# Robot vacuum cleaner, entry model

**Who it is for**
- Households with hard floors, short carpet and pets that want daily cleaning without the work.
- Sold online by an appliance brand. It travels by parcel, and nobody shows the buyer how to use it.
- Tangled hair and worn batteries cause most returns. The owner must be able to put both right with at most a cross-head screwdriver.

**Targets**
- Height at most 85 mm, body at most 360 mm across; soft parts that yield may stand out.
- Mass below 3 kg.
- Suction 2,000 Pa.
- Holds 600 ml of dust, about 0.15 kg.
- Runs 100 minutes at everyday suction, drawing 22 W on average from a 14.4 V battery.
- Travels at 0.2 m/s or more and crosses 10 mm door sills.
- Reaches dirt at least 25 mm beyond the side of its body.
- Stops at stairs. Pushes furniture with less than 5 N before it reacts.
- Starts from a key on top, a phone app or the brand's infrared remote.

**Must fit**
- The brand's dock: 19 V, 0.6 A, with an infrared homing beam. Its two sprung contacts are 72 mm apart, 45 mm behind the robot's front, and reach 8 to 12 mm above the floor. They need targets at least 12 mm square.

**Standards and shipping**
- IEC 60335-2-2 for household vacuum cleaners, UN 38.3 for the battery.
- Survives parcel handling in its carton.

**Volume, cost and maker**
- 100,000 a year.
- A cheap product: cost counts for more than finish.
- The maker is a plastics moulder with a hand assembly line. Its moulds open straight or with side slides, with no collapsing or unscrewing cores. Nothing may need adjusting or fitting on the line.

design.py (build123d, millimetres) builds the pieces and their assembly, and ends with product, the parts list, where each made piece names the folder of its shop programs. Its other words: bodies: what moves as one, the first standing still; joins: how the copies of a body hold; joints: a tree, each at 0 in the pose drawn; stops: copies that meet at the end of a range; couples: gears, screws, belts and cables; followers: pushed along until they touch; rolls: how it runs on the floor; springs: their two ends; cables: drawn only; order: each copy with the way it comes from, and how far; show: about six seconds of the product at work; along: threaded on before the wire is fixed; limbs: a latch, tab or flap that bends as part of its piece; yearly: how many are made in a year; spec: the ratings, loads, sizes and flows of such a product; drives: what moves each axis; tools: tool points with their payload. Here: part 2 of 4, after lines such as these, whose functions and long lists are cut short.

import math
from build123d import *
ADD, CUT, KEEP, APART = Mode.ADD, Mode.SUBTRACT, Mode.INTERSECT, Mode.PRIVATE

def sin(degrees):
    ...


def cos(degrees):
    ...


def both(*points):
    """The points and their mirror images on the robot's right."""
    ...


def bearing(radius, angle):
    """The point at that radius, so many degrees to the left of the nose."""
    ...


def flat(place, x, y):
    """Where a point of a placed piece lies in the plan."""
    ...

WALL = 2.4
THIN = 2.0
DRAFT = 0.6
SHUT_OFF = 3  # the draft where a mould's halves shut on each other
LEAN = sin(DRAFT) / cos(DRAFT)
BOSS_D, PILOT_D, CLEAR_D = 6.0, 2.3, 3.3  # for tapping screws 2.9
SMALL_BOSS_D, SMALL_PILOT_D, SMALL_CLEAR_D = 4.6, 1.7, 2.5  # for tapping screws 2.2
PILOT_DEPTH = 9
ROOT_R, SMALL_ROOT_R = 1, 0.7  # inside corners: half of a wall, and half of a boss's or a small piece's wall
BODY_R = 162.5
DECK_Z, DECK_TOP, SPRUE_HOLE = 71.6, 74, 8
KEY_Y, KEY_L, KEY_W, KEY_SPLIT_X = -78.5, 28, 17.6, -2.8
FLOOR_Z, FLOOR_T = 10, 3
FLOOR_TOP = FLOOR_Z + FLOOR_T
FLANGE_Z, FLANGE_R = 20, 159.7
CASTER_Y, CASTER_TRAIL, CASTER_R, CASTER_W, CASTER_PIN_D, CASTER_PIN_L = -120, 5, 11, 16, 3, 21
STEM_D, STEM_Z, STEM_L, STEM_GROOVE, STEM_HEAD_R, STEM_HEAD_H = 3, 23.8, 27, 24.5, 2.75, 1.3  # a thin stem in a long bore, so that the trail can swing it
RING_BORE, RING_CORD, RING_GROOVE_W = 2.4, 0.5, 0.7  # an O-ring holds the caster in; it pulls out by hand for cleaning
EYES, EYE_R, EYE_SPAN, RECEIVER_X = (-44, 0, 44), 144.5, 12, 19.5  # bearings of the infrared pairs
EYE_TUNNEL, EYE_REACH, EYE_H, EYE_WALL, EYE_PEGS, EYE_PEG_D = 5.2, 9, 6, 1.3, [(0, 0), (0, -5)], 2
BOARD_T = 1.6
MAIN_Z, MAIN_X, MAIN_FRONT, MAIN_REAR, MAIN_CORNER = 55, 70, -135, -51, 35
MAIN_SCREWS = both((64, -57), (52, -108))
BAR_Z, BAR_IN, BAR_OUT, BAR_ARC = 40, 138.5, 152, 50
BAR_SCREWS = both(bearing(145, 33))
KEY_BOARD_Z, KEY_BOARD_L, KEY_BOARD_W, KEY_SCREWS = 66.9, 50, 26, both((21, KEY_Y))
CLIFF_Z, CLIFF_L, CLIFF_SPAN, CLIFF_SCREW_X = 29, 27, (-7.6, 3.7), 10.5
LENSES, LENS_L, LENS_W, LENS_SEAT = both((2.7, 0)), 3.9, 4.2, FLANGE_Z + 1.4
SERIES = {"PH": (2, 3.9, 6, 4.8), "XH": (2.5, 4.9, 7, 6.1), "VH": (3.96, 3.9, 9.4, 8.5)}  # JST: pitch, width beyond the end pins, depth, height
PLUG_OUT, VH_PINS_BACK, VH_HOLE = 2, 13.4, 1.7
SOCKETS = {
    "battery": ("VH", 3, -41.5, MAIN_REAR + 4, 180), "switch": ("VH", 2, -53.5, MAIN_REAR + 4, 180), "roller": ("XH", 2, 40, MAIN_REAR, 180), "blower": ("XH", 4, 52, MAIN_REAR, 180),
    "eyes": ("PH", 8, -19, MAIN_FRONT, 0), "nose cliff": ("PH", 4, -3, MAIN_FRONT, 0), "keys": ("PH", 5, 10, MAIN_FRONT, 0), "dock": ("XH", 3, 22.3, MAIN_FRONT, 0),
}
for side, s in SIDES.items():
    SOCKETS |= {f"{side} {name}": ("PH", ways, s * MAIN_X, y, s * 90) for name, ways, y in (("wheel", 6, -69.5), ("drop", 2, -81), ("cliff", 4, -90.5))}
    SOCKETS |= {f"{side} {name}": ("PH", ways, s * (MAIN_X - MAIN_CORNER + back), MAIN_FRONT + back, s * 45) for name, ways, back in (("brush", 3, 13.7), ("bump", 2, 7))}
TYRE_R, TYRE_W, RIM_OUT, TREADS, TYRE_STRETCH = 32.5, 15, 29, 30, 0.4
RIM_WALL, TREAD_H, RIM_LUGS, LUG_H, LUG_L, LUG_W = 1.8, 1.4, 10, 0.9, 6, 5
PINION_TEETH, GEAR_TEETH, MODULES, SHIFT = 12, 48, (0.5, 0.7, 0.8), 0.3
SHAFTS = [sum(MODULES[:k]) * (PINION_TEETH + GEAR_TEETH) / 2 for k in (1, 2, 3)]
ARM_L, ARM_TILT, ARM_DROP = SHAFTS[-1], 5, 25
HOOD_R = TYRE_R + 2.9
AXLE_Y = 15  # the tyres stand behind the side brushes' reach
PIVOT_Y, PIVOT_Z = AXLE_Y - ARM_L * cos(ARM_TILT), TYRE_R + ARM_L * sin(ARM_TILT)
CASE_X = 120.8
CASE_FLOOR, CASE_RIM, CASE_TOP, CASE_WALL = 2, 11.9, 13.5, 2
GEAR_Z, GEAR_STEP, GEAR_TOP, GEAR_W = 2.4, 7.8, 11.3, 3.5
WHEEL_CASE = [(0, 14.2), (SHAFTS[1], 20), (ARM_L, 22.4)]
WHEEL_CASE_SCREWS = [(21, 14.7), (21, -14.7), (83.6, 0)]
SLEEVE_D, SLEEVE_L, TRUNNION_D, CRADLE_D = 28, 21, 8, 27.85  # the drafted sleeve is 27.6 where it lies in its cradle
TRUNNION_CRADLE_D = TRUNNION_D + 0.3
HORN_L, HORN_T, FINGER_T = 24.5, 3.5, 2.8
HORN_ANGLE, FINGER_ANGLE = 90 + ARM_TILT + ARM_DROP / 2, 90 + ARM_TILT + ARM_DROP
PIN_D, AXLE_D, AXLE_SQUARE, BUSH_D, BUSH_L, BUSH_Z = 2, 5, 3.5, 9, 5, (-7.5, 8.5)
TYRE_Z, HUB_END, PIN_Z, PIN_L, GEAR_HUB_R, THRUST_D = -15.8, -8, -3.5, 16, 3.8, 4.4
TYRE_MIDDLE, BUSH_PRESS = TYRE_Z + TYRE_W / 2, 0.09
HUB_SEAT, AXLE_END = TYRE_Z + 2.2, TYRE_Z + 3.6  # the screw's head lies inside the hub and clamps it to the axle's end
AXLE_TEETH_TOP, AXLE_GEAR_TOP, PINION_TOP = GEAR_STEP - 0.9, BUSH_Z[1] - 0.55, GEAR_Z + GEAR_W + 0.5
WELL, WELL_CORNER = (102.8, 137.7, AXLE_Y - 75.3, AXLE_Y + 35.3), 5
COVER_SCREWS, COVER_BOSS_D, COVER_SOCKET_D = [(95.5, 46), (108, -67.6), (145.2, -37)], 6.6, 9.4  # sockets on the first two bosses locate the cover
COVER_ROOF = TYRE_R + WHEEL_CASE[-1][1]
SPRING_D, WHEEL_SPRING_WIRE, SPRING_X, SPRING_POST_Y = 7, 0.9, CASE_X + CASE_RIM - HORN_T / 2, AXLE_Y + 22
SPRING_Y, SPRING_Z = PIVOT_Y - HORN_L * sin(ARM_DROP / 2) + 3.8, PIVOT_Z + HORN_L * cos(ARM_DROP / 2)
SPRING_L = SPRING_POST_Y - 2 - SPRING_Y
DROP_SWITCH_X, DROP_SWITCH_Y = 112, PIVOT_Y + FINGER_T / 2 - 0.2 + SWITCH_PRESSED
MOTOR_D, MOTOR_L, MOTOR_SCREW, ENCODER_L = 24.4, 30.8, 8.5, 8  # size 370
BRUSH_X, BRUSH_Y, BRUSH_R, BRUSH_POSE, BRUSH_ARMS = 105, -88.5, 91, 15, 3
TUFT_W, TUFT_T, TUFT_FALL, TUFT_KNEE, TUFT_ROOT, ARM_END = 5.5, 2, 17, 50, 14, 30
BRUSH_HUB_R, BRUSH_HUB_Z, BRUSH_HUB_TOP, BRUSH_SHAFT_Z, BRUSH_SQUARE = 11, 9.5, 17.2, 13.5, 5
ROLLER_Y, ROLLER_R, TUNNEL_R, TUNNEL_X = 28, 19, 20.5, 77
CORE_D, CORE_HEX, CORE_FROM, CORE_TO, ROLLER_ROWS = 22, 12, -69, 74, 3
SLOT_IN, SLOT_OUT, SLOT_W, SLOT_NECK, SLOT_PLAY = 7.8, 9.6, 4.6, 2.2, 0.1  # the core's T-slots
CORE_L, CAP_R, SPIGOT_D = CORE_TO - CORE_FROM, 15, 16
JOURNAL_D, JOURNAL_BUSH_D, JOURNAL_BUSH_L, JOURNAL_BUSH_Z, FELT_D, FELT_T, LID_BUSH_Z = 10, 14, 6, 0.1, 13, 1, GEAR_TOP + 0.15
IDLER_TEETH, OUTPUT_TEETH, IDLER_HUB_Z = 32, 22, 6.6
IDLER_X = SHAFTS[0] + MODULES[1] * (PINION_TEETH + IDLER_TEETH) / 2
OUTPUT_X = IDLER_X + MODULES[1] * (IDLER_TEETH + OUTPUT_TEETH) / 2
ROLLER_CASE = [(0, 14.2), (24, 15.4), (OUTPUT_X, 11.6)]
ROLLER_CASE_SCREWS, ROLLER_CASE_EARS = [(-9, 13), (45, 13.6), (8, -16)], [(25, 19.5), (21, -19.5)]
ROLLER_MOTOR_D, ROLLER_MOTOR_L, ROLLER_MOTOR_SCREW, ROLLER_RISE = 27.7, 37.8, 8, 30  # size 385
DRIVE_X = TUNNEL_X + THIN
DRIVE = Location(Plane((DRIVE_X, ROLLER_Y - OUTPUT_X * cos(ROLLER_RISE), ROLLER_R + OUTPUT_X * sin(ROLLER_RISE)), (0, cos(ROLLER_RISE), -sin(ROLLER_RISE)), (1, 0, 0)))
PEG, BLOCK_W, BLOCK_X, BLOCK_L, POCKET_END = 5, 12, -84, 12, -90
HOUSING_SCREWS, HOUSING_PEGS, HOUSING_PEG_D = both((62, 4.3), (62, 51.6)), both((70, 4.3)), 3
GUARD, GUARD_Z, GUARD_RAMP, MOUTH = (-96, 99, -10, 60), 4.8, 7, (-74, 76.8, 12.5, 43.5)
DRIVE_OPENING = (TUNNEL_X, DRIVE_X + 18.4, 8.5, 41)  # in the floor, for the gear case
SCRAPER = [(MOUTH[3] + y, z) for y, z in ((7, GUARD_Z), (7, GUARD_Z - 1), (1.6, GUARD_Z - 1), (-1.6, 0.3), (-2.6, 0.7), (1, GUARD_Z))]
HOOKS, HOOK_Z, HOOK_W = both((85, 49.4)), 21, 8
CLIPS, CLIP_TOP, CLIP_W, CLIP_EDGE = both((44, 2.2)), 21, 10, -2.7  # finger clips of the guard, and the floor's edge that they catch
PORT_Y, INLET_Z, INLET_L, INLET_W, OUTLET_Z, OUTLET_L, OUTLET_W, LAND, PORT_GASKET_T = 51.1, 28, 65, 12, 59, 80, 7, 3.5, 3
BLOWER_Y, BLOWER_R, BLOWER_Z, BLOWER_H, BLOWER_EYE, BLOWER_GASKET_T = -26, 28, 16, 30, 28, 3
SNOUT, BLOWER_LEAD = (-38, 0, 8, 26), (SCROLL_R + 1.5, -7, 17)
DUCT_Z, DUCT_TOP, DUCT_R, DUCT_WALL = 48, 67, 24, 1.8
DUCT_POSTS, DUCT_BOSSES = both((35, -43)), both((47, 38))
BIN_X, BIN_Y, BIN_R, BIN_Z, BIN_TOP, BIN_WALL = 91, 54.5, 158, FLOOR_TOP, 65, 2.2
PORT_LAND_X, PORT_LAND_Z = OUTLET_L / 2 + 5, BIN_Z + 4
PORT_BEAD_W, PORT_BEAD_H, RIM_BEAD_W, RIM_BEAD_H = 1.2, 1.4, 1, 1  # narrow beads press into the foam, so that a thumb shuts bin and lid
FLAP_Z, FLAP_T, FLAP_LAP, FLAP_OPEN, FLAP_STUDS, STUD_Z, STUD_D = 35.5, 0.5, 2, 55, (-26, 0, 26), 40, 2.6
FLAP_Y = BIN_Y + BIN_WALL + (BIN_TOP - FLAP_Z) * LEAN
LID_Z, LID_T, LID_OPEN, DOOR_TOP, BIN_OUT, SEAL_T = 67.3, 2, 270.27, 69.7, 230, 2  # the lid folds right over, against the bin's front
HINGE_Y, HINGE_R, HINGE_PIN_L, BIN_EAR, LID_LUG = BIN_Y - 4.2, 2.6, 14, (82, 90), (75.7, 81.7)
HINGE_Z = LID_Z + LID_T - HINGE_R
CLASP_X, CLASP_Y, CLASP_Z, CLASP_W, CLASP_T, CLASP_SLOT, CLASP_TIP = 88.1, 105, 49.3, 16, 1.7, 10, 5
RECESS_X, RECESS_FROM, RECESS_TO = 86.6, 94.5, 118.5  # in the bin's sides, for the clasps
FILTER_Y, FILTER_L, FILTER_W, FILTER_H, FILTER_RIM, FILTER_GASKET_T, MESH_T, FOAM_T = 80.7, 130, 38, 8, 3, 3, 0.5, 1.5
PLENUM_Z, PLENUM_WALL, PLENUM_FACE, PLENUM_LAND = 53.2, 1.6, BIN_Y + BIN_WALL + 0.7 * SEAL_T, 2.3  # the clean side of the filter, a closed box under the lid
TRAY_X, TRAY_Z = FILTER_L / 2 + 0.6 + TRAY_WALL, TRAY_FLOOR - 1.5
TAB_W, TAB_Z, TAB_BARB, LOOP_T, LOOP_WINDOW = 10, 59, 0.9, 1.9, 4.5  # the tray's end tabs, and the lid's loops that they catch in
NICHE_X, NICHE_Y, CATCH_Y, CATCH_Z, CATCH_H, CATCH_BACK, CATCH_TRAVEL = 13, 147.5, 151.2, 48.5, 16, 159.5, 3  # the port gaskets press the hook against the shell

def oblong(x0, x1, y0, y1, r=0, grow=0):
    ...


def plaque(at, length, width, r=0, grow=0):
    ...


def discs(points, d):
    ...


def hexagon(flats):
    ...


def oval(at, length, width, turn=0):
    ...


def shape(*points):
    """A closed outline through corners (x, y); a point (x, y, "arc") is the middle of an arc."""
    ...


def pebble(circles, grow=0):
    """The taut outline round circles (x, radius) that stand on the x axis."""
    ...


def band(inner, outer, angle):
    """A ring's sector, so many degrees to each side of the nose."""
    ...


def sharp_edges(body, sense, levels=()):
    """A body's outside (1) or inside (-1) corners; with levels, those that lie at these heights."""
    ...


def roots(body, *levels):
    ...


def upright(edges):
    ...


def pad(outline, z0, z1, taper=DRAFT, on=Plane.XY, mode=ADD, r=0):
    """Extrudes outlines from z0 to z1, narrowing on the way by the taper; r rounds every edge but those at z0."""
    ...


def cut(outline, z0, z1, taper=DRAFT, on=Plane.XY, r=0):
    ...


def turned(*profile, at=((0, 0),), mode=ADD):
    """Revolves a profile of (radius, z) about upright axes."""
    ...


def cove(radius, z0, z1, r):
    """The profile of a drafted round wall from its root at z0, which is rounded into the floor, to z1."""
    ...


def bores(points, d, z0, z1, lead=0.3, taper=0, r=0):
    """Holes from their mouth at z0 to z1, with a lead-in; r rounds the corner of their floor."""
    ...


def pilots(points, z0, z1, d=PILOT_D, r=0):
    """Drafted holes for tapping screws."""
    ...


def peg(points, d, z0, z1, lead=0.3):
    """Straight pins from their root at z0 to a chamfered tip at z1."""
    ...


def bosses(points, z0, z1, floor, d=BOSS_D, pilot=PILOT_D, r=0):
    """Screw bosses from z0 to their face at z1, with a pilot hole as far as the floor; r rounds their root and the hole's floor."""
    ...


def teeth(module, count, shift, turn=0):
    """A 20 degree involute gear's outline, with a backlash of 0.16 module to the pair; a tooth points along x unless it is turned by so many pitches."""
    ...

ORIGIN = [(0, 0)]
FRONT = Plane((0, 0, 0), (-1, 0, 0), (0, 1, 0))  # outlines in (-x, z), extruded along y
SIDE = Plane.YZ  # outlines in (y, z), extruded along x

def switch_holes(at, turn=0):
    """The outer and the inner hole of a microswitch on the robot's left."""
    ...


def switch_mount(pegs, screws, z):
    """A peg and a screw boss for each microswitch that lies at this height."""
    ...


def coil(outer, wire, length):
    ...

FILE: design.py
def make_caster_roller():
    half, r = CASTER_W / 2, CASTER_R
    with BuildPart() as roller:
        side = [(3.4, half), (3.6, 1), (r - 2.8, 1), (r - 2.7, half - 0.5), (r - 1.2, half - 0.5)]
        turned((1.6, half), *side, (r, 0, "arc"), *[(x, -z) for x, z in reversed(side)], (1.6, -half))
    return roller.part


def make_caster_stem():
    r = STEM_D / 2
    with BuildPart() as stem:
        turned((0, -STEM_HEAD_H), (STEM_HEAD_R, -STEM_HEAD_H), (STEM_HEAD_R, 0), (r, 0), (r, STEM_GROOVE), (RING_BORE / 2, STEM_GROOVE), (RING_BORE / 2, STEM_GROOVE + RING_GROOVE_W), (r, STEM_GROOVE + RING_GROOVE_W), (r, STEM_L - 0.4), (r - 0.4, STEM_L), (0, STEM_L))
    return stem.part


# ---------------------------------------------------------------- boards and sensors

def bare_board(outline, holes, d):
    with BuildPart() as board:
        pad(outline, 0, BOARD_T, 0)
        cut(discs(holes, d), 0, BOARD_T, 0)
    return board.part


def main_outline():
    half = [(MAIN_X - MAIN_CORNER, MAIN_FRONT), (MAIN_X, MAIN_FRONT + MAIN_CORNER), (MAIN_X, MAIN_REAR)]
    return shape(*half, *[(-x, y) for x, y in reversed(half)])


def make_main_board():
    pitch = SERIES["VH"][0]
    pins = [(x + pitch * (k - (ways - 1) / 2), y - VH_PINS_BACK) for series, ways, x, y, turn in SOCKETS.values() if series == "VH" for k in range(ways)]
    with BuildPart() as board:
        add(bare_board(main_outline(), MAIN_SCREWS, 3.2))
        cut(discs(pins, VH_HOLE), 0, BOARD_T, 0)
    return board.part


def make_sensor_board():
    with BuildPart() as board:
        add(bare_board(band(BAR_IN, BAR_OUT, BAR_ARC), BAR_SCREWS, 3.2))
        cut(discs([flat(Pos(bearing(EYE_R, a)) * Rot(0, 0, a), *p) for a in EYES for p in EYE_PEGS], EYE_PEG_D), 0, BOARD_T, 0)
    return board.part


def make_eye_hood():
    """A black tunnel each for lamp and phototransistor, so that neither sees the other."""
    half, middle = (EYE_SPAN + EYE_TUNNEL) / 2 + EYE_WALL, (EYE_SPAN - EYE_TUNNEL) / 2 - EYE_WALL
    with BuildPart() as hood:
        pad(oblong(-half, half, -EYE_REACH, 2 * EYE_WALL), 0, EYE_H, SHUT_OFF)
        fillet(sharp_edges(hood, 1, [EYE_H]).filter_by(Axis.Y), EYE_WALL + SMALL_ROOT_R)
        cut([oblong(x - EYE_TUNNEL / 2, x + EYE_TUNNEL / 2, -EYE_REACH - 2, EYE_WALL) for x in (EYE_SPAN / 2, -EYE_SPAN / 2)], 0, EYE_H - EYE_WALL, r=SMALL_ROOT_R)
        cut(oblong(-middle, middle, EYE_WALL - EYE_REACH, EYE_WALL), EYE_H, EYE_WALL, SHUT_OFF, r=SMALL_ROOT_R)
        peg(EYE_PEGS, EYE_PEG_D - 0.15, 0, -BOARD_T)
    return hood.part


def make_key_board():
    return bare_board(plaque((0, KEY_Y), KEY_BOARD_L, KEY_BOARD_W, 2), KEY_SCREWS, 2.4)


def make_cliff_board():
    return bare_board(oblong(-CLIFF_L / 2, CLIFF_L / 2, *CLIFF_SPAN, 2), both((CLIFF_SCREW_X, 0)), 2.4)


def make_cliff_lens():
    """A clear plug that keeps the dust out of one well of a cliff sensor."""
    with BuildPart() as lens:
        pad(plaque((0, 0), LENS_L, LENS_W, 0.4), LENS_SEAT, FLANGE_Z + 0.2, 0)
        pad(plaque((0, 0), LENS_L, LENS_W + 1.8, 0.4), LENS_SEAT, LENS_SEAT + 1, 0)
    return lens.part


# ---------------------------------------------------------------- gears

def pinion(bore):
    """It is pressed onto the knurled end of a motor's shaft."""
    with BuildPart() as gear:
        pad(teeth(MODULES[0], PINION_TEETH, SHIFT), GEAR_Z, PINION_TOP, 0)
        bores(ORIGIN, bore, GEAR_Z, PINION_TOP, 0.2)
    return gear.part


def make_wheel_pinion():
    return pinion(1.94)


def make_roller_pinion():
    return pinion(2.23)


def dish(inner, outer, z0, z1):
    """A ring cored out of a gear's face."""
    turned((inner, z0), (outer, z0), (outer - 0.3, z1), (inner + 0.3, z1), mode=CUT)


def make_first_gear():
    with BuildPart() as gear:
        pad(teeth(MODULES[0], GEAR_TEETH, -SHIFT, 0.5), GEAR_Z, GEAR_Z + GEAR_W, 0)
        pad(teeth(MODULES[1], PINION_TEETH, SHIFT), GEAR_Z + GEAR_W, GEAR_TOP, 0)
        dish(GEAR_HUB_R, 9.2, GEAR_Z, GEAR_Z + 1.5)
        bores(ORIGIN, PIN_D + 0.15, GEAR_Z, GEAR_TOP)
    return gear.part


def make_second_gear():
    with BuildPart() as gear:
        pad(teeth(MODULES[1], GEAR_TEETH, -SHIFT, 0.5), GEAR_STEP, GEAR_TOP, 0)
        pad(teeth(MODULES[2], PINION_TEETH, SHIFT), GEAR_Z, GEAR_STEP, 0)
        dish(GEAR_HUB_R, 13.5, GEAR_TOP, GEAR_TOP - 1.5)
        bores(ORIGIN, PIN_D + 0.15, GEAR_Z, GEAR_TOP)
    return gear.part


def make_axle_gear():
    top = AXLE_TEETH_TOP
    with BuildPart() as gear:
        pad(teeth(MODULES[2], GEAR_TEETH, -SHIFT, 0.5), GEAR_Z, top, 0)
        pad(discs(ORIGIN, 9), top, AXLE_GEAR_TOP, 0)
        dish(5, 15.5, GEAR_Z, GEAR_Z + 1.4)
        dish(5, 15.5, top, top - 1.4)
        bores(ORIGIN, AXLE_D - 0.08, GEAR_Z, AXLE_GEAR_TOP)
    return gear.part


def make_idler_gear():
    with BuildPart() as gear:
        pad(teeth(MODULES[1], IDLER_TEETH, -SHIFT, 0.5), GEAR_STEP, GEAR_TOP, 0)
        pad(discs(ORIGIN, 4.6), GEAR_STEP, IDLER_HUB_Z)
        dish(GEAR_HUB_R, 8, GEAR_TOP, GEAR_TOP - 1.5)
        bores(ORIGIN, PIN_D + 0.15, GEAR_TOP, IDLER_HUB_Z)
    return gear.part


def make_roller_gear():
    r, shoulder = JOURNAL_D / 2 - 0.07, JOURNAL_BUSH_Z + JOURNAL_BUSH_L + 0.2
    with BuildPart() as gear:
        pad(teeth(MODULES[1], OUTPUT_TEETH, SHIFT), GEAR_STEP, GEAR_TOP, 0)
        turned((0, -THIN), (r - 0.3, -THIN), (r, 0.3 - THIN), (r, shoulder), (5.8, shoulder), (5.8, GEAR_STEP), (0, GEAR_STEP))
        peg(ORIGIN, AXLE_D - 0.1, GEAR_TOP, LID_BUSH_Z + BUSH_L - 0.4)
        cut(plaque((0, 0), PEG + 0.35, PEG + 0.35), -THIN, GEAR_TOP - 2)
    return gear.part


# ---------------------------------------------------------------- wheel modules

def radial(angle, points):
    """Points (out, across) along a ray from the origin."""
    return [(p[0] * cos(angle) - p[1] * sin(angle), p[0] * sin(angle) + p[1] * cos(angle), *p[2:]) for p in points]


def motor_seat(boss, screw, clear):
    cut(discs(ORIGIN, boss + 0.15), 0, CASE_FLOOR, 0)
    cut(discs([(0, screw), (0, -screw)], clear), 0, CASE_FLOOR, 0)


def make_left_gear_case():
    pins, axle, shoulder = [(x, 0) for x in SHAFTS[:2]], [(ARM_L, 0)], WELL[0] + 0.55 - CASE_X
    with BuildPart() as case:
        pad(pebble(WHEEL_CASE), CASE_RIM, -SLEEVE_L)
        turned(*cove(SLEEVE_D / 2, 0, -SLEEVE_L - 1, ROOT_R), (2 * ARM_L, -SLEEVE_L - 1), (2 * ARM_L, 0), mode=CUT)  # what stays under the floor is the motor's sleeve, the inner pivot
        pad(discs(WHEEL_CASE_SCREWS[2:], SMALL_BOSS_D + 0.6), CASE_RIM, 4)
        horn = radial(HORN_ANGLE, [(10, -5.5), (HORN_L, -3.8), (HORN_L + 3.8, 0, "arc"), (HORN_L, 3.8), (10, 5.5)])
        pad(shape(*horn), CASE_RIM, CASE_RIM - HORN_T)
        pad(shape(*radial(FINGER_ANGLE, [(13, -FINGER_T / 2), (HORN_L, -FINGER_T / 2), (HORN_L, FINGER_T / 2), (13, FINGER_T / 2)])), CASE_RIM, shoulder)  # ends the drop and works the switch
        cut(discs(radial(HORN_ANGLE, [(HORN_L, 0)]), 2.4), CASE_RIM, CASE_RIM - HORN_T, 0)
        cut(pebble(WHEEL_CASE, -CASE_WALL), CASE_RIM, CASE_FLOOR, r=ROOT_R)
        pad(discs(WHEEL_CASE_SCREWS[:2], SMALL_BOSS_D), CASE_FLOOR, CASE_RIM)
        pilots(WHEEL_CASE_SCREWS[:2], CASE_RIM, CASE_FLOOR, SMALL_PILOT_D)
        pilots(WHEEL_CASE_SCREWS[2:], CASE_RIM, 5.5, SMALL_PILOT_D)

        # seats of motor, pins and bush
        pad(oblong(13, 17, -1, 1), 0, shoulder)
        pad(discs(pins, THRUST_D), 0, PIN_Z - 1.2)
        pad(discs(axle, BUSH_D + 3.8), 0, BUSH_Z[0])
        fillet([e for e in roots(case, 0) if e.is_closed], SMALL_ROOT_R)
        cut(discs(ORIGIN, MOTOR_D + 0.65), -SLEEVE_L, 0, r=SMALL_ROOT_R)
        motor_seat(6.4, MOTOR_SCREW, 3.2)
        pad(discs(pins, THRUST_D), CASE_FLOOR, GEAR_Z - 0.15, 0)
        bores(pins, PIN_D - 0.02, GEAR_Z - 0.15, PIN_Z, 0.2)  # blind, as in the lid: the pins can't leave
        pad(discs(axle, 9), CASE_FLOOR, GEAR_Z - 0.15, 0)
        bores(axle, BUSH_D - BUSH_PRESS, BUSH_Z[0], BUSH_Z[0] + BUSH_L)
        cut(discs(axle, AXLE_D + 0.8), BUSH_Z[0], GEAR_Z, 0)
    return case.part


def make_right_gear_case():
    return mirror(make_left_gear_case(), Plane.XZ)


def case_lid(circles, screws):
    """A gear case's lid, with a lip that laps inside the rim."""
    with BuildSketch(Plane.XY.offset(CASE_RIM), mode=APART) as plate:
        add(pebble(circles))
        add(discs(screws, SMALL_BOSS_D + 0.6))
    extrude(plate.sketch, CASE_TOP - CASE_RIM)
    with BuildSketch(Plane.XY.offset(CASE_RIM), mode=APART) as lip:
        add(pebble(circles, -CASE_WALL - 0.1))
        add(pebble(circles, -CASE_WALL - 1.1), mode=CUT)
        add(discs(screws, SMALL_BOSS_D + 1.2), mode=CUT)
    extrude(lip.sketch, -0.4)
    cut(discs(screws, SMALL_CLEAR_D), CASE_RIM, CASE_TOP, 0)


def make_gear_case_lid():
    pins, axle, shoulder = [(x, 0) for x in SHAFTS[:2]], [(ARM_L, 0)], WELL[1] - 0.6 - CASE_X
    with BuildPart() as lid:
        case_lid(WHEEL_CASE, WHEEL_CASE_SCREWS)
        pad(discs(ORIGIN, TRUNNION_D + 3), CASE_TOP, shoulder, 0)
        peg(ORIGIN, TRUNNION_D, shoulder, shoulder + 2.9)
        cut(discs(ORIGIN, TRUNNION_D - 3), CASE_RIM, shoulder + 1.2)
        pad(discs(pins, THRUST_D), CASE_RIM, GEAR_TOP + 0.15, 0)
        pad(discs(pins, THRUST_D), CASE_TOP, CASE_TOP + 0.6, 0)
        bores(pins, PIN_D + 0.05, GEAR_TOP + 0.15, PIN_Z + PIN_L + 0.3)
        pad(discs(axle, BUSH_D + 3.4), CASE_RIM, BUSH_Z[1])
        pad(discs(axle, BUSH_D + 3.4), CASE_TOP, CASE_TOP + 1.4, 0)
        bores(axle, BUSH_D - BUSH_PRESS, BUSH_Z[1], BUSH_Z[1] + BUSH_L)
    return lid.part


def make_wheel_axle():
    shoulder = HUB_END + 0.3
    with BuildPart() as axle:
        peg(ORIGIN, AXLE_D, shoulder, CASE_TOP - 0.3, 0.4)
        pad(plaque((0, 0), AXLE_SQUARE, AXLE_SQUARE, 0.1), shoulder, AXLE_END, 0)
        cut(discs(ORIGIN, 2.5), AXLE_END, AXLE_END + 6, 0)
    return axle.part


def rim_lugs(r, grow=0):
    """Lugs on the rim, which key the tyre against turning and walking off."""
    half = LUG_L / 2 + grow
    return [shape(*radial(360 / RIM_LUGS * k, [(r - 1, -half), (r + LUG_H, -half), (r + LUG_H, half), (r - 1, half)])) for k in range(RIM_LUGS)]


def make_wheel_hub():
    top, web = TYRE_Z + TYRE_W, TYRE_Z + THIN
    with BuildPart() as hub:
        for way in (1, -1):
            pad(discs(ORIGIN, 2 * RIM_OUT), TYRE_MIDDLE, TYRE_MIDDLE + way * TYRE_W / 2)
            pad(rim_lugs(RIM_OUT), TYRE_MIDDLE, TYRE_MIDDLE + way * LUG_W / 2, 2)
        cut(discs(ORIGIN, 2 * (RIM_OUT - RIM_WALL)), top, web, 1)
        pad(discs(ORIGIN, 9.4), web, HUB_END)
        pad([shape(*radial(60 * k + 30, [(4, -0.7), (RIM_OUT - 1.2, -0.7), (RIM_OUT - 1.2, 0.7), (4, 0.7)])) for k in range(6)], web, HUB_END - 1)
        fillet([e for e in roots(hub) if math.hypot((e @ 0.5).X, (e @ 0.5).Y) < RIM_OUT - 1 and (e @ 0.5).Z < HUB_END - 2], ROOT_R)
        cut(plaque((0, 0), AXLE_SQUARE + 0.1, AXLE_SQUARE + 0.1), HUB_END, AXLE_END)
        cut(discs(ORIGIN, 2.8), TYRE_Z, AXLE_END, 0)
        cut(discs(ORIGIN, 5.6), TYRE_Z, HUB_SEAT, 0)
    return hub.part


def make_tyre():
    low, top, bore = TYRE_Z, TYRE_Z + TYRE_W, RIM_OUT - TYRE_STRETCH  # stretched over the rim
    with BuildPart() as tyre:
        turned((bore, low), (TYRE_R, low), (TYRE_R, top), (bore, top))
        cut(rim_lugs(bore, 0.1), TYRE_MIDDLE - LUG_W / 2 - 0.1, TYRE_MIDDLE + LUG_W / 2 + 0.1, 0)
        for row, edge in enumerate((low, top)):  # two staggered rows of tread blocks
            gap = [(TYRE_R - TREAD_H, -0.9), (TYRE_R + 1, -1.5), (TYRE_R + 1, 1.5), (TYRE_R - TREAD_H, 0.9)]
            cut([shape(*radial(360 / TREADS * (k + row / 2), gap)) for k in range(TREADS)], edge, TYRE_MIDDLE, 0)
    return tyre.part


def make_left_wheel_cover():
    x0, x1, y0, y1 = WELL
    hood, pivot, rib = CASE_X + 0.2, [(PIVOT_Y, PIVOT_Z)], SPRING_POST_Y + 4
    with BuildPart() as cover:
        pad(oblong(*WELL, WELL_CORNER, THIN - 0.25), PIVOT_Z, COVER_ROOF + THIN)
        with BuildPart():
            pad(oblong(x0 - THIN + 0.25, hood + THIN + 0.2, AXLE_Y - 40, AXLE_Y + 40), PIVOT_Z, DECK_TOP)
            pad(shape((AXLE_Y - 27, COVER_ROOF), (AXLE_Y, TYRE_R + HOOD_R, "arc"), (AXLE_Y + 27, COVER_ROOF)), 90, 130, 0, SIDE, KEEP)
        fillet(roots(cover), ROOT_R)
        tabs = ((2.5, 0, COVER_SOCKET_D), (0, 2.5, COVER_SOCKET_D), (-1.75, 0, 7.5))
        pad([oval((x + dx, y + dy), width + 2 * abs(dx + dy), width, 90 * bool(dy)) for (x, y), (dx, dy, width) in zip(COVER_SCREWS, tabs)], PIVOT_Z, PIVOT_Z + WALL, 0)
        pad(discs(COVER_SCREWS[:2], COVER_SOCKET_D), PIVOT_Z, PIVOT_Z - 1.6, 0)
        bores(COVER_SCREWS[:2], COVER_BOSS_D + 0.2, PIVOT_Z - 1.6, PIVOT_Z)
        cut(oblong(*WELL, WELL_CORNER, -0.25), PIVOT_Z, COVER_ROOF, r=ROOT_R)
        with BuildPart(mode=CUT) as room:
            pad(oblong(x0 + 0.25, hood + 0.3, AXLE_Y - 40, AXLE_Y + 40), PIVOT_Z, DECK_TOP)
            pad(shape((AXLE_Y - 26, PIVOT_Z), (AXLE_Y - 25.2, COVER_ROOF), (AXLE_Y, TYRE_R + HOOD_R - 1.8, "arc"), (AXLE_Y + 25.2, COVER_ROOF), (AXLE_Y + 26, PIVOT_Z)), 90, 130, 0, SIDE, KEEP)
            fillet([e for e in sharp_edges(room, 1) if (e @ 0.5).Z > PIVOT_Z + 1], ROOT_R)
        cut(discs(COVER_SCREWS, CLEAR_D), PIVOT_Z, PIVOT_Z + WALL, 0)
        cut(discs(pivot, CRADLE_D), x0 - 2.4, x0 + WELL_CORNER, 0, SIDE)
        cut(discs(pivot, TRUNNION_CRADLE_D), x1 - 1, x1 + 2.4, 0, SIDE)
        pad(discs([(SPRING_X, SPRING_POST_Y)], 4), COVER_ROOF + THIN, DECK_Z - 0.5)  # the spring's hook lies on the gusset
        pad(oblong(SPRING_X - 0.7, SPRING_X + 0.7, SPRING_POST_Y, y1), COVER_ROOF + THIN, SPRING_Z - 0.4)
        fence = [(x0 + 3, y0 + 0.9), (x1 - 3.3, y0 + 0.9), (x1 - 0.5, y0 + 3.7), (x1 - 0.5, AXLE_Y - 46), (x1 - 1.9, AXLE_Y - 46), (x1 - 1.9, y0 + 4.3), (x1 - 3.9, y0 + 2.3), (x0 + 3, y0 + 2.3)]
        pad(shape(*fence), COVER_ROOF + THIN, DECK_Z - 0.6)  # keeps the cliff sensor's lead off horn and spring
        pad(shape((hood + 5, rib), (x1 - 1.9, rib), (x1 - 1.9, AXLE_Y - 43), (x1 - 0.5, AXLE_Y - 43), (x1 - 0.5, rib + 1.4), (hood + 5, rib + 1.4)), COVER_ROOF + THIN, SPRING_Z - 0.4)
        fillet(roots(cover, COVER_ROOF + THIN), SMALL_ROOT_R)
        slot = [oblong(x0 + 0.45, SPRING_X + 2.3, PIVOT_Y - 12.6, PIVOT_Y + FINGER_T / 2), oblong(SPRING_X - 2.3, SPRING_X + 2.3, PIVOT_Y - 10, PIVOT_Y + 10)]
        cut(slot, COVER_ROOF - ROOT_R, COVER_ROOF + THIN + ROOT_R, 0)
        switch_mount(*[[hole] for hole in switch_holes((DROP_SWITCH_X, DROP_SWITCH_Y))], COVER_ROOF + THIN)
    return cover.part


def make_right_wheel_cover():
    return mirror(make_left_wheel_cover(), Plane.YZ)


def make_wheel_spring():
    return coil(SPRING_D, WHEEL_SPRING_WIRE, SPRING_L)


# ---------------------------------------------------------------- side brushes

def tuft_z(r):
    """Height of a tuft's middle on its falling part."""
    return TUFT_T / 2 + 0.1 + (TUFT_KNEE - r) * sin(TUFT_FALL) / cos(TUFT_FALL)


def make_bristle_tuft():
    with BuildPart() as tuft:
        with BuildSketch(Plane.XZ):
            with BuildLine():
                FilletPolyline((TUFT_ROOT, tuft_z(TUFT_ROOT)), (TUFT_KNEE, tuft_z(TUFT_KNEE)), (BRUSH_R, tuft_z(TUFT_KNEE)), radius=50)
                offset(amount=TUFT_T / 2, kind=Kind.INTERSECTION)
            make_face()
            add(oblong(TUFT_ROOT, BRUSH_R, -5, 30), mode=KEEP)
        extrude(amount=TUFT_W / 2, both=True)
    return tuft.part


def make_side_brush_hub():
    with BuildPart() as hub:
        turned((0, BRUSH_HUB_Z), (BRUSH_HUB_R - 3, BRUSH_HUB_Z), (BRUSH_HUB_R - 0.9, BRUSH_HUB_Z + 0.9, "arc"), (BRUSH_HUB_R, BRUSH_HUB_Z + 3), (BRUSH_HUB_R - 0.2, BRUSH_HUB_TOP), (0, BRUSH_HUB_TOP))
        with BuildPart(mode=APART) as arm:
            pad(shape(*[(r, tuft_z(r) + s * (TUFT_T / 2 + 1.2)) for r, s in ((9, -1), (ARM_END, -1), (ARM_END, 1), (9, 1))]), -TUFT_W / 2 - 1.2, TUFT_W / 2 + 1.2, 0, Plane.XZ)
            add(make_bristle_tuft(), mode=CUT)
        with PolarLocations(0, BRUSH_ARMS):
            add(arm.part)
        dish(5.4, 8.9, BRUSH_HUB_TOP, BRUSH_HUB_Z + 2.2)
        cut(plaque((0, 0), BRUSH_SQUARE + 0.1, BRUSH_SQUARE + 0.1), BRUSH_HUB_TOP, BRUSH_SHAFT_Z)
        cut(discs(ORIGIN, 2.8), BRUSH_HUB_Z, BRUSH_SHAFT_Z, 0)
        cut(discs(ORIGIN, 6), BRUSH_HUB_Z, BRUSH_SHAFT_Z - 1.8, 0)
    return hub.part


def make_felt_washer():
    with BuildPart() as washer:
        pad(discs(ORIGIN, 16), 0, 2, 0)
        cut(discs(ORIGIN, 7.2), 0, 2, 0)
    return washer.part


# ---------------------------------------------------------------- roller unit

def arch(r):
    spring_z = ROLLER_R + 0.3
    return shape((ROLLER_Y - r - 0.1, FLOOR_TOP), (ROLLER_Y + r + 0.1, FLOOR_TOP), (ROLLER_Y + r, spring_z), (ROLLER_Y, ROLLER_R + r, "arc"), (ROLLER_Y - r, spring_z))


def tunnel():
    with BuildPart() as room:
        pad(arch(TUNNEL_R), -TUNNEL_X, TUNNEL_X, 0, SIDE)
        pad(oblong(-TUNNEL_X, TUNNEL_X, 0, 60), FLOOR_TOP, DUCT_Z, mode=KEEP)
        fillet([e for e in sharp_edges(room, 1) if (e @ 0.5).Z > FLOOR_TOP + 1], ROOT_R)
    return room.part


def roller_case_ears():
    return [tuple((DRIVE * Pos(*p)).position)[1:] for p in ROLLER_CASE_EARS]

def make_roller_housing():
    low, z, ears, snout = FLOOR_TOP, ROLLER_R, roller_case_ears(), INLET_L / 2 + LAND
    with BuildPart() as housing:
        pad(arch(TUNNEL_R + WALL), -DRIVE_X, DRIVE_X, 0, SIDE)
        pad(oblong(-DRIVE_X, 2 * DRIVE_X, 0, 60), low, DUCT_Z, mode=KEEP)
        pad(plaque(((POCKET_END - TUNNEL_X) / 2, ROLLER_Y), -POCKET_END - TUNNEL_X, BLOCK_W + 0.5, grow=THIN), low, z + BLOCK_W / 2 + THIN, r=THIN + ROOT_R)
        bosses(DUCT_BOSSES, z + 12, DUCT_Z, DUCT_Z - 8.6)
        fillet([e for e in roots(housing) if e.length > 10], ROOT_R)
        r = INLET_W / 2 + LAND
        pad(shape((-snout - 0.2, low), (snout + 0.2, low), (snout, INLET_Z), (snout - r + r * cos(45), INLET_Z + r * sin(45), "arc"), (snout - r, INLET_Z + r),
                  (r - snout, INLET_Z + r), (r - snout - r * cos(45), INLET_Z + r * sin(45), "arc"), (-snout, INLET_Z)), ROLLER_Y, PORT_Y, 0, FRONT)
        for (y, height), foot in zip(ears, (z + 15, low)):  # for the gear case
            pad(shape((y - 2.6, foot), (y + 2.6, foot), (y + 2.3, height), (y, height + 2.3, "arc"), (y - 2.3, height)), DRIVE_X - 7, DRIVE_X, 0, SIDE)
        with BuildPart():  # this web also backs the first gear's pin
            behind_pin = [tuple((DRIVE * Pos(SHAFTS[0] - 0.7, y)).position)[1:] for y in (1.6, -1.6)]
            pad(shape((ears[1][0], low), (ROLLER_Y - TUNNEL_R, low), (ROLLER_Y - TUNNEL_R - 1, z), (ROLLER_Y - 12, z + 18), *behind_pin, (ears[1][0], ears[1][1] + 1)), TUNNEL_X, DRIVE_X, 0, SIDE)
            pad(oblong(TUNNEL_X, 2 * DRIVE_X, -20, 60), low, DUCT_Z, mode=KEEP)
        pad(discs(HOUSING_SCREWS, BOSS_D), low, low + 12)
        pad(discs(HOUSING_PEGS, HOUSING_PEG_D + 2), low, low + 3)
        peg(HOUSING_PEGS, HOUSING_PEG_D, low, FLOOR_Z + 0.2, 0.6)
        cut(oblong(-DRIVE_X, DRIVE_X, BIN_Y - 0.2, 60), low, DUCT_Z, 0)  # the bin goes a little past its seat to latch
        add(tunnel(), mode=CUT)
        cut(oblong(POCKET_END, -TUNNEL_X + 3, ROLLER_Y - BLOCK_W / 2 - 0.25, ROLLER_Y + BLOCK_W / 2 + 0.25), low, z + BLOCK_W / 2, r=ROOT_R)
        cut(inlet(), PORT_Y, ROLLER_Y, DRAFT, FRONT)
        cut(arch(SPIGOT_D / 2 + 0.1), DRIVE_X, TUNNEL_X - 1, 0, SIDE)
        cut(discs(ears, SMALL_PILOT_D), DRIVE_X, DRIVE_X - 5.5, 0, SIDE)
        pilots(HOUSING_SCREWS, low, low + PILOT_DEPTH + 0.5)
    return housing.part


def make_roller_case():
    pins, output = [(SHAFTS[0], 0), (IDLER_X, 0)], [(OUTPUT_X, 0)]
    with BuildPart() as case:
        pad(pebble(ROLLER_CASE, 0.12), 0, CASE_RIM)
        pad([oval((x, y * 0.9), 9.4, 5.6, 90) for x, y in ROLLER_CASE_EARS], 0, CASE_FLOOR, 0)
        pad(discs(ROLLER_CASE_SCREWS, SMALL_BOSS_D + 0.6), 0, CASE_RIM)
        fillet([e for e in upright(roots(case)) if e.length > CASE_RIM - 1], SMALL_ROOT_R)
        cut(pebble(ROLLER_CASE, -CASE_WALL), CASE_RIM, CASE_FLOOR, r=ROOT_R)
        pilots(ROLLER_CASE_SCREWS, CASE_RIM, CASE_FLOOR, SMALL_PILOT_D)
        cut(discs(ROLLER_CASE_EARS, SMALL_CLEAR_D), 0, CASE_FLOOR, 0)
        motor_seat(10, ROLLER_MOTOR_SCREW, 2.8)
        pad(discs(pins[:1], THRUST_D), CASE_FLOOR, GEAR_Z - 0.15, 0)
        pad(discs(pins[1:], 4.8), CASE_FLOOR, IDLER_HUB_Z - 0.15)
        bores(pins[:1], PIN_D - 0.02, GEAR_Z - 0.15, 0, 0.2)
        bores(pins[1:], PIN_D - 0.02, IDLER_HUB_Z - 0.15, 0, 0.2)
        peg(output, SPIGOT_D, 0, -THIN)
        pad(discs(output, JOURNAL_BUSH_D + 3.2), CASE_FLOOR, JOURNAL_BUSH_Z + JOURNAL_BUSH_L)
        bores(output, JOURNAL_BUSH_D - BUSH_PRESS, JOURNAL_BUSH_Z + JOURNAL_BUSH_L, JOURNAL_BUSH_Z)
        cut(discs(output, FELT_D), JOURNAL_BUSH_Z, JOURNAL_BUSH_Z - FELT_T, 0)  # a felt ring keeps the tunnel's dust out
        cut(discs(output, JOURNAL_D + 0.6), JOURNAL_BUSH_Z, -THIN, 0)
    return case.part


def make_roller_case_lid():
    pins, output = [(SHAFTS[0], 0), (IDLER_X, 0)], [(OUTPUT_X, 0)]
    with BuildPart() as lid:
        case_lid(ROLLER_CASE, ROLLER_CASE_SCREWS)
        pad(discs(pins, THRUST_D), GEAR_TOP + 0.15, CASE_RIM, 0)
        pad(discs(pins, THRUST_D), CASE_TOP, PIN_L + 1.2)
        bores(pins, PIN_D + 0.05, GEAR_TOP + 0.15, PIN_L + 0.1)
        pad(discs(output, BUSH_D + 3.4), LID_BUSH_Z, CASE_RIM, 0)
        pad(discs(output, BUSH_D + 3.4), CASE_TOP, LID_BUSH_Z + BUSH_L + 1.4)
        bores(output, BUSH_D - BUSH_PRESS, LID_BUSH_Z, LID_BUSH_Z + BUSH_L)
    return lid.part


def make_roller_felt():
    return gasket(discs(ORIGIN, FELT_D - 0.05), discs(ORIGIN, JOURNAL_D - 0.3), FELT_T)


def t_section(play, *top):
    """A T-slot of the core, or with play the foot that slides into it, and what stands on it."""
    half = [(SLOT_IN + play, SLOT_W / 2 - play), (SLOT_OUT - play, SLOT_W / 2 - play), (SLOT_OUT - play, SLOT_NECK / 2 - play), (CORE_D / 2 + 0.5, SLOT_NECK / 2 - play), *top]
    return [*[(r, -y) for r, y in half], *reversed(half)]


def make_roller_core():
    with BuildPart() as core:
        with BuildSketch():
            Circle(CORE_D / 2)
            add(hexagon(CORE_HEX), mode=CUT)
            add([shape(*radial(180 / ROLLER_ROWS * k, t_section(0))) for k in range(2 * ROLLER_ROWS)], mode=CUT)
        extrude(amount=CORE_L)
    return core.part


def roller_cap():
    """A hair shield that shuts the slots, with a hexagon plug for the core; the core's end lies on z = 0, the plug points to -z."""
    flats, deep = CORE_HEX - 0.06, 7.4
    pad(discs(ORIGIN, 2 * CAP_R), 0, THIN, 0)
    pad(hexagon(flats), 0, -deep)
    pad(hexagon(flats - 2 * deep * math.tan(math.radians(DRAFT))), -deep, -deep - 0.6, 30)
    cut(hexagon(CORE_HEX - 2.8), -deep - 0.6, 0)


def make_roller_drive_cap():
    with BuildPart() as cap:
        roller_cap()
        pad(discs(ORIGIN, 9), THIN, THIN + 0.8, 0)  # it bears on the gear's end, so the shield runs clear of the guard
        pad(plaque((0, 0), PEG, PEG, 0.3), THIN, THIN + 5.5, 0)
        cut(discs(ORIGIN, 2.4), 0, THIN + 4)
    return cap.part


def make_roller_idle_cap():
    with BuildPart() as cap:
        roller_cap()
        pad(discs(ORIGIN, 6.6), 0, -6)
        pad(discs(ORIGIN, 6), THIN, THIN + 0.7, 0)
        bores(ORIGIN, 2.96, THIN + 0.7, -6)
    return cap.part


def roller_row(tip):
    with BuildPart() as row:
        pad(shape(*t_section(SLOT_PLAY, (ROLLER_R - 0.1, tip / 2))), SLOT_PLAY, CORE_L - SLOT_PLAY, 0)
    return row.part


def make_roller_blade():
    return roller_row(1.2)


def make_bristle_row():
    return roller_row(3.4)


def make_bearing_block():
    with BuildPart() as block:
        pad(plaque((0, 0), BLOCK_W, BLOCK_W, 3), BLOCK_L, 0, r=ROOT_R)
        bores(ORIGIN, 6 - BUSH_PRESS, BLOCK_L, BLOCK_L - 6)
        cut(discs(ORIGIN, 4.6), BLOCK_L - 6, BLOCK_L - 7.5, 0)
        cut(plaque((0, 0), BLOCK_W - 4, BLOCK_W - 4, 1), 0, BLOCK_L - 7.5)
    return block.part


def guard_outline(inset=0):
    """The guard's rim, with a scoop for the finger at each clip."""
    with BuildSketch() as outline:
        add(oblong(*GUARD, 8, -inset))
        add([oblong(x - CLIP_W / 2 - 1.5, x + CLIP_W / 2 + 1.5, -20, y, grow=inset) for x, y in CLIPS], mode=CUT)
    return outline.sketch


def hook_taper(at):
    """A hook narrows with the steel that rises through the guard to its barb."""
    return plaque(at, HOOK_W + 0.4, 6.4), GUARD_Z, HOOK_Z + 4, SHUT_OFF


def make_roller_guard():
    top, front, rear, end = GUARD_Z + THIN, ROLLER_Y - TUNNEL_R, ROLLER_Y + TUNNEL_R, (MOUTH[1], DRIVE_X - 0.3)
    ramp = lambda up: shape((GUARD[2], 0), (GUARD[2] + GUARD_RAMP, 0), (GUARD[2] + GUARD_RAMP, GUARD_Z + up), (GUARD[2], FLOOR_Z - 1 + up))
    with BuildSketch() as nozzle:  # this wall shuts the suction chamber off from the inside of the robot
        add([oblong(-TUNNEL_X - 1.2, end[1], front - 0.6, rear + 0.6), plaque((POCKET_END, ROLLER_Y), 26, BLOCK_W + 4.6)])
        add([oblong(0.8 - TUNNEL_X, end[0], front + 1.6, rear - 1.6), plaque((POCKET_END, ROLLER_Y), 30, BLOCK_W + 1)], mode=CUT)
        add(discs(HOUSING_SCREWS, 6), mode=CUT)
    with BuildPart() as guard:
        pad(guard_outline(), FLOOR_Z, GUARD_Z, 30)
        cut(ramp(0), -100, 100, 0, SIDE)  # sills and rug edges pass under it, clear of the clips
        with BuildPart(mode=CUT):
            pad(guard_outline(2.3), FLOOR_Z, top, 30)
            cut(ramp(THIN), -100, 100, 0, SIDE)
            cut(nozzle.sketch, top, FLOOR_Z, 0)
        pad([oblong(0.2 - TUNNEL_X, end[0], *span) for span in ((front + 0.2, front + 1.6), (rear - 1.6, rear - 0.2))], FLOOR_Z, FLOOR_Z + 2, 4)  # lips in the floor's opening take every push along the floor
        with BuildPart():
            pad(oblong(*end, DRIVE_OPENING[2] + 1.6, DRIVE_OPENING[3] - 0.3), FLOOR_Z, FLOOR_TOP - 0.1)
            cut(discs([(ROLLER_Y, ROLLER_R)], SPIGOT_D + 0.4), TUNNEL_X - 1, DRIVE_X, 0, SIDE)
        cut(oblong(*MOUTH, 3), GUARD_Z, top, 0)
        pad([oblong(BLOCK_X - 1, -TUNNEL_X - 0.5, y - 0.9, y + 0.9) for y in (ROLLER_Y - 3.5, ROLLER_Y + 3.5)], top, ROLLER_R - BLOCK_W / 2 - 0.05)  # under the bearing block
        pad(oblong(BLOCK_X - 2.2, BLOCK_X - 0.05, ROLLER_Y - 5, ROLLER_Y + 5), top, ROLLER_R + 3)  # behind it
        for x, y in HOOKS:  # they slip off their ledges once the front has dropped
            with BuildPart(mode=CUT):
                pad(*hook_taper((x, y)))
                pad(oblong(x - HOOK_W, x + HOOK_W, y + 0.5, y + HOOK_W), GUARD_Z, FLOOR_Z, 0, mode=KEEP)
            hook = [(-1.2, top - 1), (0.5, top - 1), (0.7, HOOK_Z + 0.1), (1.9, HOOK_Z + 0.1), (1.9, HOOK_Z + 0.7), (0.4, HOOK_Z + 3.6), (-0.7, HOOK_Z + 3.6)]
            with BuildPart():
                pad(shape(*[(y + out, z) for out, z in hook]), x - 5, x + 5, 0, SIDE)
                pad(*hook_taper((x, y)), mode=KEEP)
        for x, y in CLIPS:  # a U whose free leg a finger pushes back
            edge, barb, middle = CLIP_EDGE, FLOOR_TOP + 0.1, y - 1.65
            clip = [(y, FLOOR_Z), (y + 1.5, FLOOR_Z), (y + 1.3, CLIP_TOP), (middle, CLIP_TOP + 2.95, "arc"), (edge + 0.3, CLIP_TOP), (edge + 0.2, barb + 4.4), (edge - 0.8, barb + 0.8), (edge - 0.8, barb),
                    (edge + 0.15, barb), (edge + 0.25, GUARD_Z + 1.5), (edge + 1.6, GUARD_Z + 1.5), (edge + 1.8, CLIP_TOP), (middle, CLIP_TOP + 1.45, "arc"), (y - 0.2, CLIP_TOP)]
            with BuildPart():
                pad(shape(*clip), x - CLIP_W, x + CLIP_W, 0, SIDE)
                with BuildPart(mode=KEEP):
                    for end in (GUARD_Z, CLIP_TOP + 4):
                        pad(plaque((x, y), CLIP_W, 20), FLOOR_Z, end, SHUT_OFF)
    return guard.part


def make_scraper():
    with BuildPart() as scraper:
        pad(shape(*SCRAPER), MOUTH[0], MOUTH[1], 0, SIDE)
    return scraper.part


# ---------------------------------------------------------------- air path

def make_blower_cradle():
    with BuildPart() as cradle:
        pad(discs(ORIGIN, 2 * BLOWER_R + 4), FLOOR_TOP, BLOWER_Z + 11, 0)
        cut(discs(ORIGIN, 2 * BLOWER_R - 1.2), BLOWER_Z, BLOWER_Z + 11, 0)  # grips the blower
        cut(discs(ORIGIN, BLOWER_R), FLOOR_TOP, BLOWER_Z, 0)
        cut(oblong(*SNOUT), BLOWER_Z + 6, BLOWER_Z + 11, 0)
    return cradle.part


def duct_outline(inset=0):
    r, x, flare = DUCT_R - inset, OUTLET_L / 2 + DUCT_WALL + 0.3 - inset, 20
    half = [(r * cos(flare), BLOWER_Y - r * sin(flare)), (x, 22 + inset * 0.18), (x, PORT_Y - inset)]
    return shape(*half, *[(-x, y) for x, y in reversed(half)], (0, BLOWER_Y - r, "arc"))


def make_duct():
    floor, sill, land = DUCT_Z + DUCT_WALL, OUTLET_Z - OUTLET_W / 2, OUTLET_L / 2 + LAND
    with BuildPart() as duct:
        pad(duct_outline(), DUCT_Z, DUCT_TOP)
        pad(oblong(-land, land, PORT_Y - DUCT_WALL, PORT_Y), DUCT_Z, DUCT_TOP)
        with BuildSketch(Plane.XY.offset(DUCT_Z)):
            for x, y in DUCT_POSTS:
                with Locations((x * 0.75, y + (BLOWER_Y - y) * 0.25)):
                    SlotCenterToCenter(math.hypot(x, BLOWER_Y - y) / 2, 7.5, rotation=math.degrees(math.atan2(y - BLOWER_Y, x)))
            add([oval((x * 0.94, y), 13, 7.5) for x, y in DUCT_BOSSES])
        extrude(amount=DUCT_WALL)
        cut(duct_outline(DUCT_WALL), DUCT_TOP, floor, r=ROOT_R)
        cut(oblong(-OUTLET_L / 2 + 0.2, OUTLET_L / 2 - 0.2, PORT_Y - 4, PORT_Y + 1), DUCT_TOP, sill)
        cut(discs([(0, BLOWER_Y)], BLOWER_EYE + 2), DUCT_Z, floor, 0)
        cut(discs(DUCT_POSTS + DUCT_BOSSES, CLEAR_D), DUCT_Z, floor, 0)
    return duct.part


def make_duct_lid():
    with BuildPart() as lid:
        pad(duct_outline(0.15), DUCT_TOP, DUCT_TOP + DUCT_WALL, 0)
        with BuildSketch(Plane.XY.offset(DUCT_TOP)):  # a lip locates the weld
            add(duct_outline(DUCT_WALL + 0.15))
            add(duct_outline(DUCT_WALL + 1.35), mode=CUT)
            add(oblong(-50, 50, PORT_Y - 6, PORT_Y), mode=CUT)
        extrude(amount=-1.2)
        pad(oblong(-OUTLET_L / 2 + 0.25, OUTLET_L / 2 - 0.25, PORT_Y - DUCT_WALL, PORT_Y - 0.15), DUCT_TOP, OUTLET_Z + OUTLET_W / 2)
        fillet(roots(lid).filter_by(Axis.X).sort_by(SortBy.LENGTH)[-1:], ROOT_R)
    return lid.part


def gasket(outer, inner, thickness):
    with BuildPart() as ring:
        pad(outer, 0, thickness, 0)
        cut(inner, 0, thickness, 0)
    return ring.part


def make_blower_gasket():
    return gasket(discs(ORIGIN, 2 * DUCT_R - 4), discs(ORIGIN, BLOWER_EYE + 2), BLOWER_GASKET_T)


def inlet(grow=0):
    return oval((0, INLET_Z), INLET_L + 2 * grow, INLET_W + 2 * grow)


def outlet(grow=0):
    return plaque((0, OUTLET_Z), OUTLET_L, OUTLET_W, 1, grow)


def make_inlet_gasket():
    return gasket(oval((0, 0), INLET_L + 2 * LAND, INLET_W + 2 * LAND), oval((0, 0), INLET_L, INLET_W), PORT_GASKET_T)


def make_outlet_gasket():
    return gasket(plaque((0, 0), OUTLET_L, OUTLET_W, 1, LAND), plaque((0, 0), OUTLET_L, OUTLET_W, 1), PORT_GASKET_T)


def bin_outline(inset=0, niche=True, recesses=True):
    """The bin's plan at its rim, with the niche for the catch and the recesses for the clasps."""
    x, r, half_niche = BIN_X - inset, BIN_R - inset, NICHE_X + inset
    angles = [math.degrees(math.asin(v / r)) for v in (x, half_niche)]
    rear = lambda a: (r * sin(a), r * cos(a))
    recess = [(x, RECESS_FROM - inset), (RECESS_X - inset, RECESS_FROM - inset), (RECESS_X - inset, RECESS_TO + inset), (x, RECESS_TO + inset)]
    half = [(x, BIN_Y + inset), *recess * recesses, rear(angles[0])]
    if not niche:
        return shape(*half, (0, r, "arc"), *[(-p[0], p[1]) for p in reversed(half)])
    half += [(*rear(sum(angles) / 2), "arc"), rear(angles[1]), (half_niche, NICHE_Y - inset)]
    return shape(*half, *[(-p[0], *p[1:]) for p in reversed(half)])


def bin_form(inset=0):
    """The bin's outside; inset by its wall, the room in it. The corners of the two are concentric."""
    with BuildPart() as form:
        pad(bin_outline(inset, niche=inset > 0), BIN_TOP, BIN_Z + inset)
        fillet(roots(form), ROOT_R + inset)
        fillet([e for e in sharp_edges(form, 1) if (e @ 0.5).Z < BIN_TOP - 1], ROOT_R + BIN_WALL - inset)
    return form.part


def knuckles(span, z0, z1, bore):
    """A knuckle at each side, on a neck between these heights."""
    for s in (1, -1):
        pad([plaque((HINGE_Y, HINGE_Z), 2 * HINGE_R, 2 * HINGE_R, 1.6), oblong(HINGE_Y, BIN_Y + 1.5, z0, z1)], s * span[0], s * span[1], 0, SIDE)
        cut(discs([(HINGE_Y, HINGE_Z)], bore), s * span[0], s * span[1], 0, SIDE)


def studs(d):
    return discs([(x, STUD_Z) for x in FLAP_STUDS], d)


def make_dust_bin():
    floor = BIN_Z + BIN_WALL
    with BuildPart() as tub:
        add(bin_form())
        pad([oblong(s * (RECESS_X - 1), s * (CLASP_X + 1.4), CLASP_Y - 1, CLASP_Y + 3.5) for s in (1, -1)], BIN_TOP, CLASP_Z)  # the clasps catch under these ribs
        fillet(upright(roots(tub)), SMALL_ROOT_R)
        pad(oblong(-PORT_LAND_X, PORT_LAND_X, BIN_Y, BIN_Y + 1), PORT_LAND_Z, BIN_TOP, 0)  # flat land for the ports
        knuckles(BIN_EAR, BIN_TOP - BIN_WALL, BIN_TOP, PIN_D - 0.03)
        cut(oblong(-NICHE_X, NICHE_X, NICHE_Y, BODY_R), BIN_TOP, floor, r=ROOT_R)  # the catch's spring stands on its floor
        add(bin_form(BIN_WALL), mode=CUT)
        with BuildPart() as bead:
            pad(bin_outline(0.8), BIN_TOP, BIN_TOP + RIM_BEAD_H, 0)
            cut(bin_outline(0.8 + RIM_BEAD_W), BIN_TOP, BIN_TOP + RIM_BEAD_H, 0)
            fillet(upright(roots(bead)), 1.4)
            fillet(upright(sharp_edges(bead, 1)), 1.4 + RIM_BEAD_W)
        with BuildPart():
            pad([port((LAND + PORT_BEAD_W) / 2) for port in (inlet, outlet)], BIN_Y, BIN_Y - PORT_BEAD_H, 0, FRONT)
            cut([port((LAND - PORT_BEAD_W) / 2) for port in (inlet, outlet)], BIN_Y, BIN_Y - PORT_BEAD_H, 0, FRONT)
        pad(discs([(0, CATCH_Y)], 4.6), floor, floor + 5, 2)
        cut(discs([(0, CATCH_Y)], 2.2), BIN_Z, floor + 3.5)
        cut([inlet(), outlet(), studs(STUD_D)], BIN_Y, BIN_Y + 3.2, 0, FRONT)
    return tub.part


def make_inlet_flap():
    """It hangs inside the inlet from three pull-through studs; the air lifts it, and it keeps the dirt in when the blower stops."""
    half = INLET_L / 2 + FLAP_LAP
    with BuildPart() as flap:
        pad(oblong(-half, half, INLET_Z - INLET_W / 2 - FLAP_LAP, STUD_Z), FLAP_Y, FLAP_Y + FLAP_T, 0, FRONT)
        pad(oblong(-half, half, STUD_Z - 3, STUD_Z + 3), FLAP_Y, FLAP_Y + THIN, 0, FRONT)
        pad(studs(STUD_D), FLAP_Y, BIN_Y, 0, FRONT)
        pad(studs(STUD_D + 1), BIN_Y, BIN_Y - 1.2, 30, FRONT)
    return flap.part


def clasp_faces():
    """Inner and outer face of a clasp as (x, z), from its root to its flared tip."""
    knee, tip = CLASP_Z - 2, CLASP_Z - CLASP_TIP
    thinning = (LID_Z - knee) * LEAN
    return [(CLASP_X, LID_Z), (CLASP_X + thinning, knee), (CLASP_X + 1.7, tip)], [(CLASP_X + CLASP_T, LID_Z), (CLASP_X + CLASP_T - thinning, knee), (BIN_X - 0.1, tip)]


def plenum(inset=0):
    """The plan of the box under the lid; its rim stands on the middle of the filter's frame."""
    return plaque((0, FILTER_Y), FILTER_L, FILTER_W, grow=(PLENUM_WALL - FILTER_RIM) / 2 - inset)


def make_bin_lid():
    inner, outer = clasp_faces()
    top, drafted, snout = LID_Z + LID_T, (LID_Z - PLENUM_Z) * LEAN, OUTLET_L / 2 + PLENUM_LAND + 0.3
    box_x, box_y = [(size - FILTER_RIM + PLENUM_WALL) / 2 + drafted for size in (FILTER_L, FILTER_W)]
    rib, front, rear = PLENUM_WALL + 2 * drafted, FILTER_Y - box_y, FILTER_Y + box_y
    with BuildPart() as lid:
        pad(bin_outline(recesses=False), LID_Z, top, 0)
        cut(shape((BIN_Y, top - 0.8), (BIN_Y + 1.4, top), (BIN_Y, top)), -BIN_X, BIN_X, 0, SIDE)  # lead-in for the door
        knuckles(LID_LUG, LID_Z, top, PIN_D + 0.2)
        with BuildPart():
            pad([shape(*[(s * x, z) for x, z in inner + outer[::-1]][::s]) for s in (1, -1)], CLASP_Y - CLASP_W, CLASP_Y + CLASP_W, 0, FRONT)
            pad(plaque((0, CLASP_Y), 3 * BIN_X, CLASP_W), LID_Z, CLASP_Z - CLASP_TIP, mode=KEEP)
            cut(oblong(CLASP_Y - CLASP_SLOT / 2, CLASP_Y + CLASP_SLOT / 2, CLASP_Z - 0.05, LID_Z), -BIN_X, BIN_X, 0, SIDE)
        with BuildPart():  # the plenum; its walls run on as ribs to hinges, clasps and rear edge
            with BuildSketch(mode=APART) as plan:
                add([oblong(-box_x, box_x, front, rear), oblong(-snout, snout, PLENUM_FACE - (LID_Z - BIN_TOP) * LEAN, FILTER_Y)])
                add([oblong(-86, 86, front, front + rib), oblong(-82.5, 82.5, rear - rib, rear)])
                add([oblong(x - rib / 2, x + rib / 2, FILTER_Y, end) for x, end in both((22, 151.5), (58, 142))])
                add([oblong(s * (TRAY_X + 0.1), s * (TRAY_X + 0.1 + LOOP_T), FILTER_Y - TAB_W + 1.5, FILTER_Y + TAB_W - 1.5) for s in (1, -1)])
            pad(plan.sketch, LID_Z, PLENUM_Z)
            pad(shape(*[(s * x, z) for s in (1, -1) for x, z in [(FILTER_L / 2, PLENUM_Z), (88, LID_Z - 4), (88, LID_Z)][::s]]), BIN_Y, BIN_R, 0, FRONT, KEEP)
            cut(shape((rear + 8, PLENUM_Z), (BIN_R, PLENUM_Z), (BIN_R, LID_Z - 2)), -BIN_X, BIN_X, 0, SIDE)
            cut(plenum(PLENUM_WALL), PLENUM_Z, LID_Z)
            cut(outlet(), BIN_Y + BIN_WALL, front + rib + 1, DRAFT, FRONT)
            cut([plaque(p, 4, TAB_W + 0.6) for p in both((TRAY_X + 1, FILTER_Y))], TAB_Z, TAB_Z + LOOP_WINDOW, 0)
        fillet([e for e in roots(lid) if (e @ 0.5).Y > BIN_Y + THIN and abs(max((e @ 0).Z, (e @ 1).Z) - LID_Z) < 0.001], ROOT_R)
        cut(oblong(THIN - snout, snout - THIN, PLENUM_FACE + PLENUM_WALL, front), top, OUTLET_Z + OUTLET_W / 2 + 1.8, 2, r=ROOT_R)  # cored over the outlet
    return lid.part


def make_lid_gasket():
    return gasket(bin_outline(0.2), bin_outline(3.2), SEAL_T)


def make_plenum_gasket():
    return gasket(plaque((0, 0), OUTLET_L, OUTLET_W, 1, PLENUM_LAND), plaque((0, 0), OUTLET_L, OUTLET_W, 1), SEAL_T)
